**Background**
Laboratories that spin 1.5 and 2.0 mL microtubes in our benchtop microcentrifuge want flat pellets at the tube's tip and layers that lie square to its axis. A rotor that holds its tubes at a fixed slant cannot give them this. We need an exchangeable 12-place swing-out rotor, whose tube holders rise as it spins. We expect to sell 300 a year.

**Goals**
- Twelve capped tubes, each 10.8 mm across under a rim of 13 x 1.2 mm, and 39 to 40.6 mm long.
- At least 6,500 x g at the tube's tip at 9,000 rpm.
- At speed, tubes within 5 degrees of square to the shaft. After a stop they return to rest by their own weight.
- A leaking tube must not wet the rest of the rotor.
- Holders come out for washing without tools.
- Works cost of about 400 euros.

**Constraints**
- Motor shaft: a 1:5 cone, 15 mm across its large end and 15 mm long, with an M6 thread in its upper end. Its driver pin needs a groove 5 mm wide, 26 mm long and 6 mm deep across the rotor's mouth.
- The user has a 5 mm hexagon key and tightens to 3 N m, at most 5 N m. A stuck rotor must come off with the same key.
- The motor reaches full speed in 5 s and brakes in 5 s.
- Nothing may sweep wider than 240 mm, stand higher than 75 mm above the cone's large end, or hang below it.
- Empty mass up to 0.8 kg.
- At 9,000 rpm, stress stays under a third of each material's yield.
- Chamber at -10 to 40 C. Cleaning with neutral detergent and 70% ethanol.

## Design

**What 9,000 rpm asks for**

At 9,000 rpm the rotor turns at 942 rad/s, so 6,500 x g needs the tube's tip at 72 mm or more. Every gram at that radius pulls with about 64 N. The pull of the holders will size the rotor. Gravity matters only at standstill, when it has to bring them back.

Twelve holders at 30 degrees crowd each other near the shaft. A tube hole of 11 mm needs a holder head at least 20 mm wide. With the tip at only 72 mm the swing centre would sit near 30 mm, where the heads overlap. I put it at 41 mm from the shaft, which leaves about 4 mm between the heads at rest. The tube's rim hangs 4.5 mm beyond the swing centre and its tip 37.8 mm further, so the tip runs at about 83 mm. That gives 0.083 x 942² / 9.81, or 7,500 x g.

**Hanging twelve holders without pins**

The usual hinge is a pair of pins on each holder, carried between arms. At the 240 mm limit the swing centre could move out to 54 mm. The pitch there is 28 mm, which leaves 11.5 mm between 16.5 mm necks for an arm and two pins, so it fits. It also needs 24 pins and 24 aligned bearings, and the pull rises by a fifth. The cost aim decides against it.

Instead each holder passes through a slot in a bowl and hangs by a spherical shoulder. The shoulder's ball, R21.47, runs in a seat of R21.5 milled along the slot's inner edges, and its centre is the pivot. Nothing has to be undone to lift a holder out.

The bowl needs an unbroken rim. A loaded holder weighs about 14 g with its centre of mass at 64 mm, so it pulls 0.014 x 888,000 x 0.064 = 800 N. Without a rim, each post between slots, about 14 x 5 mm, would carry that as a cantilever some 19 mm long: 800 x 19 / 58 = 260 MPa, over half the yield of 7075-T6. With a rim the posts are tied in a hoop. Its section over each arch is about 30 mm², and 12 x 800 / 2π = 1,530 N gives 51 MPa, plus 10 MPa from the bowl's own spin. Bending between the posts adds to this. I estimate a peak of 155 MPa at the arch crowns, against a limit of 168.

The bowl is 130 mm across and 39 mm high with a 5 mm wall, in aluminium 7075-T6. It weighs about 0.25 kg. In steel it would be 0.7 kg and take the rotor past 1 kg.

**Rest angle and return**

A holder reaches 66 mm beyond its pivot. Hanging straight down, it would need the pivot 66 mm up and the rim 15 mm above that, 81 mm in all, and the limit is 75. At 45 degrees the pivot sits at 50 mm, the rim at 65, and the sleeve's tip clears the cone's large end by about 1.5 mm.

The slot's low end is the rest stop. It must reach past the holder's centre of mass, 23 mm from the pivot, or the holder tips over its edge. An outer corner of R24 struck from the pivot would end the support at 22.5 mm. R21, struck further out, carries it just past 23.

At rest the weight has a lever of 23 x sin 45 = 16 mm, against 6 mm for dry friction of 0.28 in the seat, so the holder returns. At speed, friction holds it short of level by roughly the angle whose sine is 0.08 x 21.5 / 23, or 4.3 degrees with grease. The sleeve therefore runs on well below the tube. Ended just under it, the sleeve would bring the centre of mass back to about 20 mm and use up the 5 degrees. The slot's arch is 0.5 mm clear of the neck at level, so the neck is not bent there.

**Two materials in a holder**

A one-piece aluminium holder would rub aluminium on aluminium and add almost 6 g, or 300 N, to every pull. I split it. An acetal collar carries the shoulder and neck; an aluminium sleeve, closed at its tip, takes the tube and catches what a split one loses. The collar's neck is 16.5 mm in a 17 mm slot. The slot is set so that 0.05 mm remains under the neck as it slides home. A square end to the neck would catch on the slot's inner edge whenever a holder starts 10 mm or more short of its seat. The neck's last 7 mm therefore taper at 14 degrees, down to 13 mm, which leaves 0.5 mm of acetal round the sleeve. The taper starts 25 mm from the pivot, just outside the slot, so the rest stop keeps its full length.

The sleeve is pressed 0.04 mm into the collar, down to a flange that carries the load at speed. At 40 C the collar's bore grows about 0.02 mm more than the sleeve, so half the grip stays, before any loss to creep.

**Getting on and off the cone**

A hub turned in one piece with the bowl would need a billet 65 mm long instead of 39, and would seat an aluminium cone on the shaft at every change. A separate hub in stainless 303, 36 mm across, costs less metal and wears better. It fits the bowl with 0.02 mm of grip and four countersunk M4 screws.

At 3 N m the M6 rotor screw clamps with 3 / (0.2 x 0.006) = 2.5 kN. With friction of 0.08 the cone then carries about 7 N m. Even with 0.65 kg all at 60 mm radius, a 5 s start needs only 0.44 N m. The driver pin is a back-up.

A 1:5 cone can stick. The screw's 12 mm flange is therefore captive between the hub's web and the bowl's floor, with 4 mm of rise. When it meets the floor, nearly three turns are still in the shaft, and further turning jacks the rotor off. The screw is 17-4PH because its 4.6 mm relief sees 250 MPa at 5 N m before torsion.

**Making 300**

Nothing here repays forging dies or moulds. The bowl is turned from billet in two chuckings; slots and seats are milled, the seats with a ball mill that the open bowl lets in. It is then anodised. The hub's taper and register are turned in one chucking so that they run true. The 3,600 collars are turned from rod, with shoulder, neck and bore in one chucking. The 3,600 sleeves are turned from bar, drilled and bored in a collet, then polished and anodised. Washer and M4 screws are bought.

The washer and rotor screw go into the hub, the bowl is pressed on, and the four screws are set with threadlocker. The two are balanced as one by drilling the bowl's underside. Sleeves are pressed into collars, and the holders weighed into sets of twelve within 0.05 g. The seats are greased and the holders passed down through their slots.

**Check against the brief**

- Twelve tubes: met. Bore 11.0 mm, 55 mm deep.
- Field: met, about 7,500 x g.
- Within 5 degrees: to be tested. I expect 4 to 5 with greased seats. Dry seats miss it, at 9 to 15, so greasing after every cleaning is part of the service.
- Return by weight: to be tested; the sum above leaves a good margin. A holder let go 10 mm or more short of its seat while being hung may stay proud, so the user must push it home. The neck's taper can't be relied on for this at standstill, as the head may tip onto the bowl's floor. Started like that, the rotor runs out of balance until the taper leads the holder home, which is to be tested at run-up before release. More than 12 mm short, the collar's end lies inside the slot, and its 0.5 mm edge can still catch and keep the rotor out of balance. The run-up test must start holders from there too: no release while one catches.
- Leak: met for a split tube, by the closed sleeve. Missed for a leaking cap, which lies outside the sleeve's mouth and has no lid over it. Each holder needs a light lid that seals over the tube's cap; its weight calls for new sums on the bowl's stress and the swing angle.
- Holders out without tools: met.
- Shaft and key: met. Pin groove 5 x 26 x 6 mm; socket for a 5 mm key; the screw jacks the rotor off.
- Run-up and braking: met, 0.44 N m against 7.
- Sweep: met, 214 mm. Height: met, 65 mm. Nothing below the cone's large end: not shown. The sleeves stay 1.5 mm above, but the hub ends level with it, and a socket 0.01 mm too wide sinks it 0.05 mm below. The hub's lower face must be cut back by more than the cone's tolerances can sink it.
- Mass: met, 0.60 kg of 0.8.
- A third of yield: missed, by my estimate, in a sliver of each collar at the slot's edge; elsewhere to be tested. The slot's inner edges need rounding until the sliver, too, stays under 22 MPa, which takes some bearing area. The bowl's 155 of 168 MPa leaves little margin for an estimate, and it needs a finite-element sum, a fatigue test and a stated life in runs. I estimate 80 to 100 MPa at the sleeve's flange root. The collar averages 8 to 11 MPa of 22, to be worked out again with the rounded edges and the lid's pull. Both collar figures must also be held against acetal's lower yield at 40 C. The hub's 3 mm web, and the rotor screw's relief with torsion added, are still to be checked at 5 N m.
- Temperature: to be tested. At 40 C half the press grip is left, less what creep takes, so the test must include long storage at that heat. There the collar's shoulder grows about 0.04 mm more than its seat, 0.01 mm beyond its clearance. That can't jam it: the shoulder, 23.5 mm across, meets its open seat no further than 33 degrees from the holder's axis, so the holder only sits 0.01 / cos 33 = 0.012 mm further in.
- Cleaning: met with the named agents. Bleach pits the aluminium. At 121 C the collars would lose their grip, so holders cannot be autoclaved.
- Cost: not costed; the 400 euros need quotes for 300 a year before release. The pinless seats, the separate hub and the absence of special tooling serve it.

**Open points**

The model that follows doesn't have these changes yet.

- Lids, rounded slot edges and the hub's cut-back lower face: no release without them.

design.py (build123d, millimetres) builds the pieces and their assembly, and ends with product, the parts list, where each made piece names the folder of its shop programs. Its other words: bodies: what moves as one, the first standing still; joins: how the copies of a body hold; joints: a tree, each at 0 in the pose drawn; holds_by: the pair that keeps a setting, or hand, or load; stops: copies that meet at the end of a range; order: each copy with the way it comes from, and how far; show: about six seconds of the product at work; stands: false if it is held, hung or bolted down; mounted: what a wall, door or bench holds; comes_out: pulls right out; spins: how it spins; hosted: borne by the machine named in part_of; part_of: the larger machine; yearly: how many are made in a year; spec: the ratings, loads, sizes and flows of such a product; turn: leaves its place by turning.

FILE: design.py
"""Swing-out rotor for twelve 1.5 or 2.0 mL microtubes, 9,000 rpm."""
from math import atan, cos, degrees, hypot, isclose, radians, sin, sqrt, tan

from build123d import *


PLACES = 12
RPM = 9000
REST = 45  # a holder's angle from the shaft at standstill
PIVOT_R, PIVOT_Z = 41, 50  # centre of a holder's swing, and of the corner inside the bowl

# Bowl
BOWL_D, BASE_Z, RIM_Z, WALL, RIM_BREAK = 130, 26, 65, 5, 0.4  # the rim over the arches is the hoop: 155 MPa at top speed
CORNER_R = 21  # full enough for the slot's low end to reach past a holder's centre of mass
INSIDE_R = BOWL_D / 2 - WALL - PIVOT_R
FLOOR_D, FLOOR_Z = 77, 34  # the floor stands above a gutter, in which the heads lie
GUTTER_R = 3.2
SLOT_W, SLOT_PLAY, SLOT_BREAK = 17, 0.5, 0.4
END_PLAY = 0.05  # under the neck as it slides through the slot's low end
SLOT_RISE = (SLOT_PLAY / 2 - END_PLAY) / sin(radians(REST))  # the neck settles in the slot's low end and clears its arch
SEAT_R = 21.5  # ball seat along the slot's inner edges; it gets fresh silicone grease after every cleaning
POCKET_D = 26  # room for the head round the slot's low end
MARK_D, MARK_DEPTH, MARK_CIRCLE = 1.6, 2, 58  # a small hole at each place
REGISTER_DEPTH, KEY_HOLE_D = 3, 9.5
BOSS_D, BOSS_H, BOSS_R = 13, 2, 1.5  # keeps a spill out of the hub

# Hub
HUB_D, HUB_BREAK = 36, 0.5
HUB_H = BASE_Z + REGISTER_DEPTH
REGISTER_GRIP = 0.02  # H7/p6: the bowl cannot shift on the hub once the two are balanced
CONE_D, CONE_TAPER, CONE_DEPTH = 15, 1 / 5, 16  # socket for the centrifuge's own 1:5 motor cone
DRIVE_W, DRIVE_L, DRIVE_DEPTH, DRIVE_LEAD = 5, 26, 6, 0.8  # groove for the motor shaft's driver pin
WEB, WEB_HOLE_D, CHAMBER_D = 3, 6.6, 12.3  # the chamber centres the washer
BOLTS, BOLT_CIRCLE, BOLT_START = 4, 27, 45
BOLT_D, BOLT_L, BOLT_HEAD_D, BOLT_KEY, BOLT_HOLE_D = 4, 16, 8.96, 2.5, 4.5  # ISO 10642 M4x16, set with threadlocker
BOLT_SINK = 0.1  # heads lie just under the floor
TAP_DRILL_D, TAP_DEPTH, TAP_DRILL_DEPTH = 3.3, 13, 15.5

# Rotor screw and its washer
SCREW_D, SCREW_PITCH, SCREW_L = 6, 1, 13  # M6, seven turns into the motor shaft
RELIEF_D, RELIEF_L = 4.6, 2.5
SCREW_FLANGE_D, SCREW_FLANGE_T, SCREW_HEAD_D, SCREW_HEAD_H, SCREW_BREAK = 12, 4.4, 9, 14, 0.4  # the head stands over the boss
SOCKET_AF, SOCKET_DEPTH, SOCKET_DRILL_D, SOCKET_DRILL_DEPTH = 5.05, 4.5, 5, 6  # for a 5 mm hexagon key
WASHER_BORE, WASHER_D, WASHER_T = 6.4, 12, 1.6  # ISO 7089 M6
WASHER_Z = CONE_DEPTH + WEB
SCREW_Z = WASHER_Z + WASHER_T
SCREW_LIFT = HUB_H - SCREW_Z - SCREW_FLANGE_T  # then, with three turns still in the shaft, the flange meets the bowl and jacks the rotor off its cone

# Collar; lengths run from the pivot along the holder
COLLAR_TOP, COLLAR_END = 7, 32
HEAD_TOP_D, HEAD_D, HEAD_TOP_R, HEAD_RIM_R = 20, 23.5, 0.6, 0.5  # the head widens to its shoulder
SHOULDER_R = SEAT_R - 0.03  # the shoulder's ball is a running fit in its seat
NECK_D, NECK_END_D, NECK_TAPER_L = SLOT_W - SLOT_PLAY, 13, 7  # the taper starts just outside the slot and leads a proud holder home
UNDERCUT_D, UNDERCUT_L, UNDERCUT_R = 15.8, 1.6, 0.4  # at the neck's root, clears the slot's edge
COLLAR_BORE, BORE_BREAK = 12, 0.4

# Sleeve; depths run from its mouth
TUBE_HOLE_D = 11  # rotor hole for 1.5 and 2.0 mL microtubes, which hang by their rims
LEAD_L, LEAD_ANGLE = 0.6, 20  # a steep lead-in leaves a wide land under the tube's rim
STRAIGHT_L = 36
SLEEVE_GRIP = 0.04  # press fit in the collar
SLEEVE_D, SLEEVE_L, TIP_D, TIP_R = COLLAR_BORE + SLEEVE_GRIP, 61.5, 7, 2
FLANGE_D, FLANGE_T, FLANGE_R = 18.5, 2.5, 0.8
ROOT_R = 0.4  # under the flange
DIMPLE_D, DIMPLE_ANGLE = 1.4, 60  # centre hole in the closed tip
BORE_DEPTH, BOTTOM_R = 55, 4  # a smooth cone runs into a round bottom
TAPER = degrees(atan((SLEEVE_D - TIP_D) / 2 / (SLEEVE_L - STRAIGHT_L)))
MOUTH = COLLAR_TOP - FLANGE_T

DRILL_POINT = 118


def corner(sketch, x, y):
    """The corner of a section that lies nearest to x, y."""
    return sketch.vertices().sort_by_distance((x, y, 0))[0]


def on_ball(radius):
    """How far from the pivot the shoulder's ball has this radius."""
    return sqrt(SHOULDER_R**2 - radius**2)


def point(d, angle=DRILL_POINT):
    """The length of a drill's point."""
    return d / 2 / tan(radians(angle / 2))


def drilled(d, depth):
    """A blind drilled hole with its point, from z = 0 down."""
    with BuildPart() as hole:
        with BuildSketch(Plane.XZ):
            Polygon((0, 0), (0, -depth - point(d)), (d / 2, -depth), (d / 2, 0), align=None)
        revolve(axis=Axis.Z)
    return hole.part


def slot():
    """The fan that a collar's neck sweeps; the origin is the pivot, +x is outward."""
    reach = SEAT_R + SLOT_W
    with BuildPart() as fan:
        with BuildSketch(Plane.XZ), Locations((0, SLOT_RISE)):
            Polygon((0, 0), (reach * sin(radians(REST)), -reach * cos(radians(REST))), (reach, 0), align=None)
        extrude(amount=SLOT_W / 2, both=True)
        with Locations(*[Location((0, 0, SLOT_RISE), (0, -angle, 0)) for angle in (REST, 90)]):
            Cylinder(SLOT_W / 2, reach, align=(Align.CENTER, Align.CENTER, Align.MAX))
    return fan.part


def seat():
    """The ball that a collar's head sweeps, in the frame of the resting holder."""
    with BuildPart() as ball:
        Sphere(SEAT_R, rotation=(90, 0, 90))
        with BuildSketch(), Locations((SEAT_R, 0)):
            SlotCenterToCenter(2 * SEAT_R, POCKET_D)
        extrude(amount=SEAT_R + 1, both=True, mode=Mode.INTERSECT)
        fillet(ball.faces().filter_by(GeomType.SPHERE).edges().filter_by(lambda edge: edge.center().X < 0 and edge.center().Z < 0), GUTTER_R)
    return ball.part


def bowl_section():
    """Half section of the bowl without slots and holes."""
    outer_r, inner_r = BOWL_D / 2, BOWL_D / 2 - WALL
    with BuildSketch() as section:
        Polygon((0, BASE_Z), (outer_r, BASE_Z), (outer_r, RIM_Z), (0, RIM_Z), align=None)
        fillet(corner(section, outer_r, BASE_Z), CORNER_R)
        with BuildSketch(mode=Mode.SUBTRACT) as room:
            Polygon((0, PIVOT_Z - INSIDE_R), (inner_r, PIVOT_Z - INSIDE_R), (inner_r, RIM_Z), (0, RIM_Z), align=None)
            fillet(corner(room, inner_r, BASE_Z), INSIDE_R)
            foot_r = FLOOR_D / 2 + (FLOOR_Z - BASE_Z) * tan(radians(REST))
            Polygon((0, BASE_Z), (foot_r, BASE_Z), (FLOOR_D / 2, FLOOR_Z), (0, FLOOR_Z), align=None, mode=Mode.SUBTRACT)
            fillet(room.vertices().sort_by(Axis.Y)[0], GUTTER_R)
        chamfer(section.vertices().group_by(Axis.Y)[-1], RIM_BREAK)
        with Locations((0, FLOOR_Z)):
            Rectangle(BOSS_D / 2, BOSS_H, align=Align.MIN)
        fillet(corner(section, BOSS_D / 2, FLOOR_Z), BOSS_R)
    return section.sketch


def on_outside(edge):
    """Whether an edge lies in the bowl's outer wall or corner."""
    x, y, z = edge @ 0.5
    return isclose(hypot(hypot(x, y) - BOWL_D / 2 + CORNER_R, min(z - BASE_Z - CORNER_R, 0)), CORNER_R, abs_tol=0.01)


def make_bowl():
    section, fan, ball, mark = bowl_section(), slot(), seat(), drilled(MARK_D, MARK_DEPTH)
    with BuildPart() as bowl:
        with BuildSketch(Plane.XZ.rotated((0, 0, 180 / PLACES))):
            add(section)
        revolve(axis=Axis.Z)
        with Locations((0, 0, PIVOT_Z)), PolarLocations(PIVOT_R, PLACES):
            add(fan, mode=Mode.SUBTRACT)
        chamfer(bowl.edges(Select.NEW).filter_by(on_outside), SLOT_BREAK)
        with Locations((0, 0, PIVOT_Z)), PolarLocations(PIVOT_R, PLACES):
            add(ball, rotation=(0, -REST, 0), mode=Mode.SUBTRACT)
        with BuildSketch(Plane.XY.offset(BASE_Z)):
            Circle(HUB_D / 2)
        extrude(amount=REGISTER_DEPTH, mode=Mode.SUBTRACT)
        Hole(KEY_HOLE_D / 2)
        with Locations((0, 0, FLOOR_Z)):
            with PolarLocations(BOLT_CIRCLE / 2, BOLTS, BOLT_START):
                CounterSinkHole(BOLT_HOLE_D / 2, BOLT_HEAD_D / 2 + BOLT_SINK, counter_sink_angle=90)
            with PolarLocations(MARK_CIRCLE / 2, PLACES):
                add(mark, mode=Mode.SUBTRACT)
    return bowl.part


def make_hub():
    r, tap_hole = (HUB_D + REGISTER_GRIP) / 2, drilled(TAP_DRILL_D, TAP_DRILL_DEPTH)
    with BuildPart() as hub:
        with BuildSketch(Plane.XZ) as section:
            Polygon((CONE_D / 2, 0), (r, 0), (r, HUB_H), (CHAMBER_D / 2, HUB_H), (CHAMBER_D / 2, WASHER_Z),
                    (WEB_HOLE_D / 2, WASHER_Z), (WEB_HOLE_D / 2, CONE_DEPTH),
                    ((CONE_D - CONE_TAPER * CONE_DEPTH) / 2, CONE_DEPTH), align=None)
            chamfer([corner(section, r, 0), corner(section, r, HUB_H), corner(section, CONE_D / 2, 0)], HUB_BREAK)
        revolve(axis=Axis.Z)
        with BuildSketch():
            SlotOverall(DRIVE_L, DRIVE_W)
        extrude(amount=DRIVE_DEPTH, mode=Mode.SUBTRACT)
        with BuildSketch():
            SlotOverall(DRIVE_L + 2 * DRIVE_LEAD, DRIVE_W + 2 * DRIVE_LEAD)
        extrude(amount=DRIVE_LEAD, taper=45, mode=Mode.SUBTRACT)
        with Locations((0, 0, HUB_H)), PolarLocations(BOLT_CIRCLE / 2, BOLTS, BOLT_START):
            add(tap_hole, mode=Mode.SUBTRACT)
            Hole(BOLT_D / 2, TAP_DEPTH)
    return hub.part


def make_collar():
    """The origin is the pivot; the holder points to -z."""
    bore_r, head_r, neck_r, root_r = COLLAR_BORE / 2, HEAD_D / 2, NECK_D / 2, UNDERCUT_D / 2
    with BuildPart() as collar:
        with BuildSketch(Plane.XZ) as section:
            with BuildLine():
                shoulder = RadiusArc((root_r, -on_ball(root_r)), (head_r, -on_ball(head_r)), -SHOULDER_R)
                Polyline(shoulder @ 1, (HEAD_TOP_D / 2, -COLLAR_TOP), (bore_r, -COLLAR_TOP), (bore_r, -COLLAR_END),
                         (NECK_END_D / 2, -COLLAR_END), (neck_r, NECK_TAPER_L - COLLAR_END),
                         (neck_r, -on_ball(root_r) - UNDERCUT_L), shoulder @ 0)
            make_face()
            fillet(corner(section, root_r, -on_ball(root_r)), UNDERCUT_R)
            fillet(corner(section, head_r, -on_ball(head_r)), HEAD_RIM_R)
            fillet(corner(section, HEAD_TOP_D / 2, -COLLAR_TOP), HEAD_TOP_R)
            chamfer(corner(section, bore_r, -COLLAR_TOP), BORE_BREAK)
        revolve(axis=Axis.Z)
    return collar.part


def make_sleeve():
    """The origin is the middle of the mouth."""
    r, bore_r, flange_r, dimple_r = SLEEVE_D / 2, TUBE_HOLE_D / 2, FLANGE_D / 2, DIMPLE_D / 2
    with BuildPart() as sleeve:
        with BuildSketch(Plane.XZ) as section:
            Polygon((0, 0), (0, point(DIMPLE_D, DIMPLE_ANGLE) - SLEEVE_L), (dimple_r, -SLEEVE_L), (TIP_D / 2, -SLEEVE_L),
                    (r, -STRAIGHT_L), (r, -FLANGE_T), (flange_r, -FLANGE_T), (flange_r, 0), align=None)
            fillet(corner(section, TIP_D / 2, -SLEEVE_L), TIP_R)
            fillet(corner(section, r, -FLANGE_T), ROOT_R)
            fillet(corner(section, flange_r, 0), FLANGE_R)
            with BuildSketch(mode=Mode.SUBTRACT):
                with BuildLine():
                    bottom = CenterArc((0, BOTTOM_R - BORE_DEPTH), BOTTOM_R, -90, 90 - TAPER)
                    Polyline(bottom @ 1, (bore_r, -STRAIGHT_L), (bore_r, -LEAD_L), (bore_r + LEAD_L * tan(radians(LEAD_ANGLE)), 0), (0, 0), bottom @ 0)
                make_face()
        revolve(axis=Axis.Z)
    return sleeve.part


def make_rotor_screw():
    """The origin is the middle of the face that bears on the washer."""
    r, flange_r, head_r, top = SCREW_D / 2, SCREW_FLANGE_D / 2, SCREW_HEAD_D / 2, SCREW_FLANGE_T + SCREW_HEAD_H
    pilot = drilled(SOCKET_DRILL_D, SOCKET_DRILL_DEPTH)
    with BuildPart() as screw:
        with BuildSketch(Plane.XZ) as section:
            Polygon((0, -SCREW_L), (r, -SCREW_L), (r, -RELIEF_L), (RELIEF_D / 2, -RELIEF_L), (RELIEF_D / 2, 0), (flange_r, 0),
                    (flange_r, SCREW_FLANGE_T), (head_r, SCREW_FLANGE_T), (head_r, top), (0, top), align=None)
            chamfer(corner(section, r, -SCREW_L), (SCREW_D - RELIEF_D) / 2)
            chamfer(corner(section, head_r, top), SCREW_BREAK)
        revolve(axis=Axis.Z)
        with Locations((0, 0, top)):
            add(pilot, mode=Mode.SUBTRACT)
        with BuildSketch(Plane.XY.offset(top)):
            RegularPolygon(SOCKET_AF / 2, 6, major_radius=False)
        extrude(amount=-SOCKET_DEPTH, mode=Mode.SUBTRACT)
    return screw.part


def make_washer():
    with BuildPart() as washer:
        with BuildSketch():
            Circle(WASHER_D / 2)
            Circle(WASHER_BORE / 2, mode=Mode.SUBTRACT)
        extrude(amount=WASHER_T)
    return washer.part


def make_hub_screw():
    r, head_r = BOLT_D / 2, BOLT_HEAD_D / 2
    with BuildPart() as screw:
        with BuildSketch(Plane.XZ):
            Polygon((0, -BOLT_L), (r, -BOLT_L), (r, r - head_r), (head_r, 0), (0, 0), align=None)
        revolve(axis=Axis.Z)
        with BuildSketch():
            RegularPolygon(BOLT_KEY / 2, 6, major_radius=False)
        extrude(amount=-r, mode=Mode.SUBTRACT)
    return screw.part


NUMBERS = range(1, PLACES + 1)
HOLDERS = [place * Pos(0, 0, PIVOT_Z) * Rot(0, -REST, 0) for place in PolarLocations(PIVOT_R, PLACES, start_angle=-90)]

if __name__ == "__main__":
    collar, sleeve, hub_screw = make_collar(), make_sleeve(), make_hub_screw()
    assembly = Compound(children=[
        Location((0, 0, 0)) * make_hub(),  # Hub-1
        Location((0, 0, 0)) * make_bowl(),  # Bowl-1
        Location((0, 0, WASHER_Z)) * make_washer(),  # Washer-1
        Location((0, 0, SCREW_Z)) * make_rotor_screw(),  # Rotor screw-1
        *[place * Pos(0, 0, FLOOR_Z - BOLT_SINK) * hub_screw for place in PolarLocations(BOLT_CIRCLE / 2, BOLTS, BOLT_START)],  # Hub screw
        *[place * collar for place in HOLDERS],  # Collar
        *[place * Pos(0, 0, -MOUTH) * sleeve for place in HOLDERS],  # Sleeve
    ])


def along(place, direction):
    """A holder's own direction in the rotor's frame."""
    return list((place * Pos(direction)).position - place.position)


def on_holder(distance):
    """The point on the first holder's axis at this distance from its pivot."""
    return list((HOLDERS[0] * Pos(0, 0, -distance)).position)


UP = [0, 0, 1]
SWING = 90 - REST
ARCH_STOP = SWING + 1
UNDONE = 360 * SCREW_LIFT / SCREW_PITCH
HOLDER_PULL = 800  # newtons at top speed: collar 300, sleeve 305, full tube 195
product = {
    "name": "12-place swing-out microtube rotor",
    "yearly": 300,
    "part_of": "microcentrifuge",
    "pieces": {
        "Bowl": {"folder": "bowl", "material": "aluminium 7075-T6", "finish": "aluminium"},
        "Hub": {"folder": "hub", "material": "stainless steel 303", "finish": "stainless steel"},
        "Collar": {"folder": "collar", "material": "acetal (POM)", "finish": "black plastic"},
        "Sleeve": {"folder": "sleeve", "material": "aluminium 7075-T6", "finish": "polished aluminium"},
        "Rotor screw": {"folder": "rotor_screw", "material": "stainless steel 17-4PH", "finish": "stainless steel",
                        "threads": [{"male": True, "d": SCREW_D, "pitch": SCREW_PITCH, "from": [0, 0, -SCREW_L], "to": [0, 0, -RELIEF_L]}]},
        "Washer": {"bought": "ISO7089 M6", "material": "stainless steel 304", "finish": "stainless steel"},
        "Hub screw": {"bought": "ISO10642 M4x16", "material": "stainless steel 304", "finish": "stainless steel"},
    },
    "bodies": {"rotor": ["Hub-1", "Bowl-1"], "rotor screw": ["Rotor screw-1"],
               **{f"holder {n}": [f"Collar-{n}", f"Sleeve-{n}"] for n in NUMBERS}},
    "joins": [["Hub-1", "Bowl-1", "press"], *[[f"Sleeve-{n}", f"Collar-{n}", "press"] for n in NUMBERS]],
    "joints": [
        # The range is the screw's rise in the hub; three more turns, at its upper stop, jack the rotor off the cone
        {"name": "clamp", "type": "screw", "on": "rotor", "moves": "rotor screw", "at": [0, 0, SCREW_Z], "axis": UP,
         "pitch": SCREW_PITCH, "range": [0, UNDONE], "hosted": True},
        # A holder swings in its ball seat, and lifts out along its own axis for cleaning
        *[{"name": f"holder {n}", "type": "turn-slide", "on": "rotor", "moves": f"holder {n}", "at": list(place.position),
           "axis": along(place, UP), "about": along(place, (0, -1, 0)), "range": {"slide": [0, SLEEVE_L], "turn": [0, ARCH_STOP]},
           "comes_out": True, "holds_by": "load"} for n, place in zip(NUMBERS, HOLDERS)],
    ],
    "stops": [
        {"joint": "clamp", "at": 0, "between": ["Rotor screw-1", "Washer-1"]},
        {"joint": "clamp", "at": UNDONE, "between": ["Rotor screw-1", "Bowl-1"]},
        *[{"joint": f"holder {n}.{move}", "at": end, "between": [f"Collar-{n}", "Bowl-1"]}
          for n in NUMBERS for move, end in (("slide", 0), ("turn", 0), ("turn", ARCH_STOP))],
    ],
    "spins": {"axis": UP, "at": [0, 0, 0]},  # with the centrifuge's motor shaft, which is not drawn
    "stands": False,
    "mounted": ["Hub-1"],  # screwed down on the motor's cone in use; off the machine it stands on the hub
    "order": [
        {"put": ["Hub-1"]},
        {"put": ["Washer-1"], "from": UP, "travel": 15},
        {"put": ["Rotor screw-1"], "from": UP, "travel": 30},
        {"put": ["Bowl-1"], "from": UP, "travel": 20},
        {"put": [f"Hub screw-{n + 1}" for n in range(BOLTS)], "from": UP, "travel": 50},
        # Bowl and hub are now balanced as one; the holders are weighed, and the twelve of a rotor match within 0.05 g
        *[step for n, place in zip(NUMBERS, HOLDERS) for step in (
            {"group": f"holder {n}", "steps": [{"put": [f"Collar-{n}"]}, {"put": [f"Sleeve-{n}"], "from": along(place, UP), "travel": 70}]},
            {"put": [f"@holder {n}"], "from": along(place, UP), "travel": 95})],
    ],
    "show": [
        {"move": {"spin": 180, **{f"holder {n}.turn": SWING for n in NUMBERS}}, "seconds": 1.5},
        {"move": {"spin": 900}, "seconds": 3, "steady": True},
        {"move": {"spin": 1080, **{f"holder {n}.turn": 0 for n in NUMBERS}}, "seconds": 1.5},
    ],
    "spec": {
        "rpm": RPM, "rcf": 7510, "grams": 600, "size": [179, 179, RIM_Z],  # at rest; swung out it is 214 across
        "mates": [["Sleeve-1", "tube 1.5 hole"], ["Sleeve-1", "tube 2 hole"]],
        "wetted": [f"Sleeve-{n}" for n in NUMBERS],  # only when a tube leaks
        "meets": ["water", "ethanol"], "range_c": [-10, 40],
        # At top speed all twelve holders lie level and pull on their seats together; within a holder the pull runs along its axis
        "loads": [*[{"on": "Bowl-1", "newtons": HOLDER_PULL, "way": along(place, (0, 0, -1)), "at": list((place * Pos(0, 0, -SEAT_R)).position)}
                    for place in (holder * Rot(0, -SWING, 0) for holder in HOLDERS)],
                  {"on": "Sleeve-1", "newtons": HOLDER_PULL, "way": along(HOLDERS[0], (0, 0, -1)), "at": on_holder(MOUTH)},
                  {"joint": "clamp", "newton_metres": 5}],
        "acts": [
            {"act": "lift", "mate": "motor cone", "grip": "Bowl-1", "at": [0, WALL / 2 - BOWL_D / 2, RIM_Z - 2],
             "by": ["weight"], "curve": [[0, 5.9], [CONE_DEPTH, 5.9]], "source": "worked"},
            {"act": "rotor fix", "joint": "clamp", "from": UNDONE, "to": 0, "grip": "Rotor screw-1", "hold": "Bowl-1",
             "at": [0, 0, SCREW_Z + SCREW_FLANGE_T + SCREW_HEAD_H], "by": [["Rotor screw-1", "Washer-1"], "thread and cone of the motor shaft"],
             "curve": [[UNDONE, 20], [60, 20], [30, 800], [0, 3000]], "source": "worked"},
            {"act": "bucket hang", "joint": "holder 1.slide", "from": SLEEVE_L, "to": 0, "grip": "Collar-1", "hold": "Bowl-1",
             "at": on_holder(COLLAR_TOP + 4), "by": ["weight", ["Collar-1", "Bowl-1"]],
             "curve": [[SLEEVE_L, -0.07], [1, -0.06], [0, 0]], "source": "worked"},
            {"act": "check the swing", "joint": "holder 1.turn", "from": 0, "to": SWING, "grip": "Sleeve-1", "hold": "Bowl-1",
             "at": on_holder(SLEEVE_L), "by": ["weight", ["Collar-1", "Bowl-1"]], "curve": [[0, 0.03], [SWING, 0.04]], "source": "worked"},
            # One hand holds the user's tube by its cap, the other steadies the collar
            {"act": "tube into hole", "mate": "tube 1.5", "hold": "Collar-1", "at": on_holder(MOUTH),
             "by": ["weight"], "curve": [[0, -0.02], [37, -0.02], [38, 0]], "source": "worked"},
            {"act": "tube from hole", "mate": "tube 1.5", "hold": "Collar-1", "at": on_holder(MOUTH),
             "by": ["weight"], "curve": [[0, 0.03], [38, 0.02]], "source": "worked"},
            {"act": "rotor release", "joint": "clamp", "from": 0, "to": UNDONE, "grip": "Rotor screw-1", "hold": "Bowl-1",
             "at": [0, 0, SCREW_Z + SCREW_FLANGE_T + SCREW_HEAD_H], "by": [["Rotor screw-1", "Washer-1"], "thread and cone of the motor shaft"],
             "curve": [[0, 2200], [30, 500], [60, 20], [UNDONE - 10, 20], [UNDONE, 500]], "source": "worked"},
        ],
    },
}
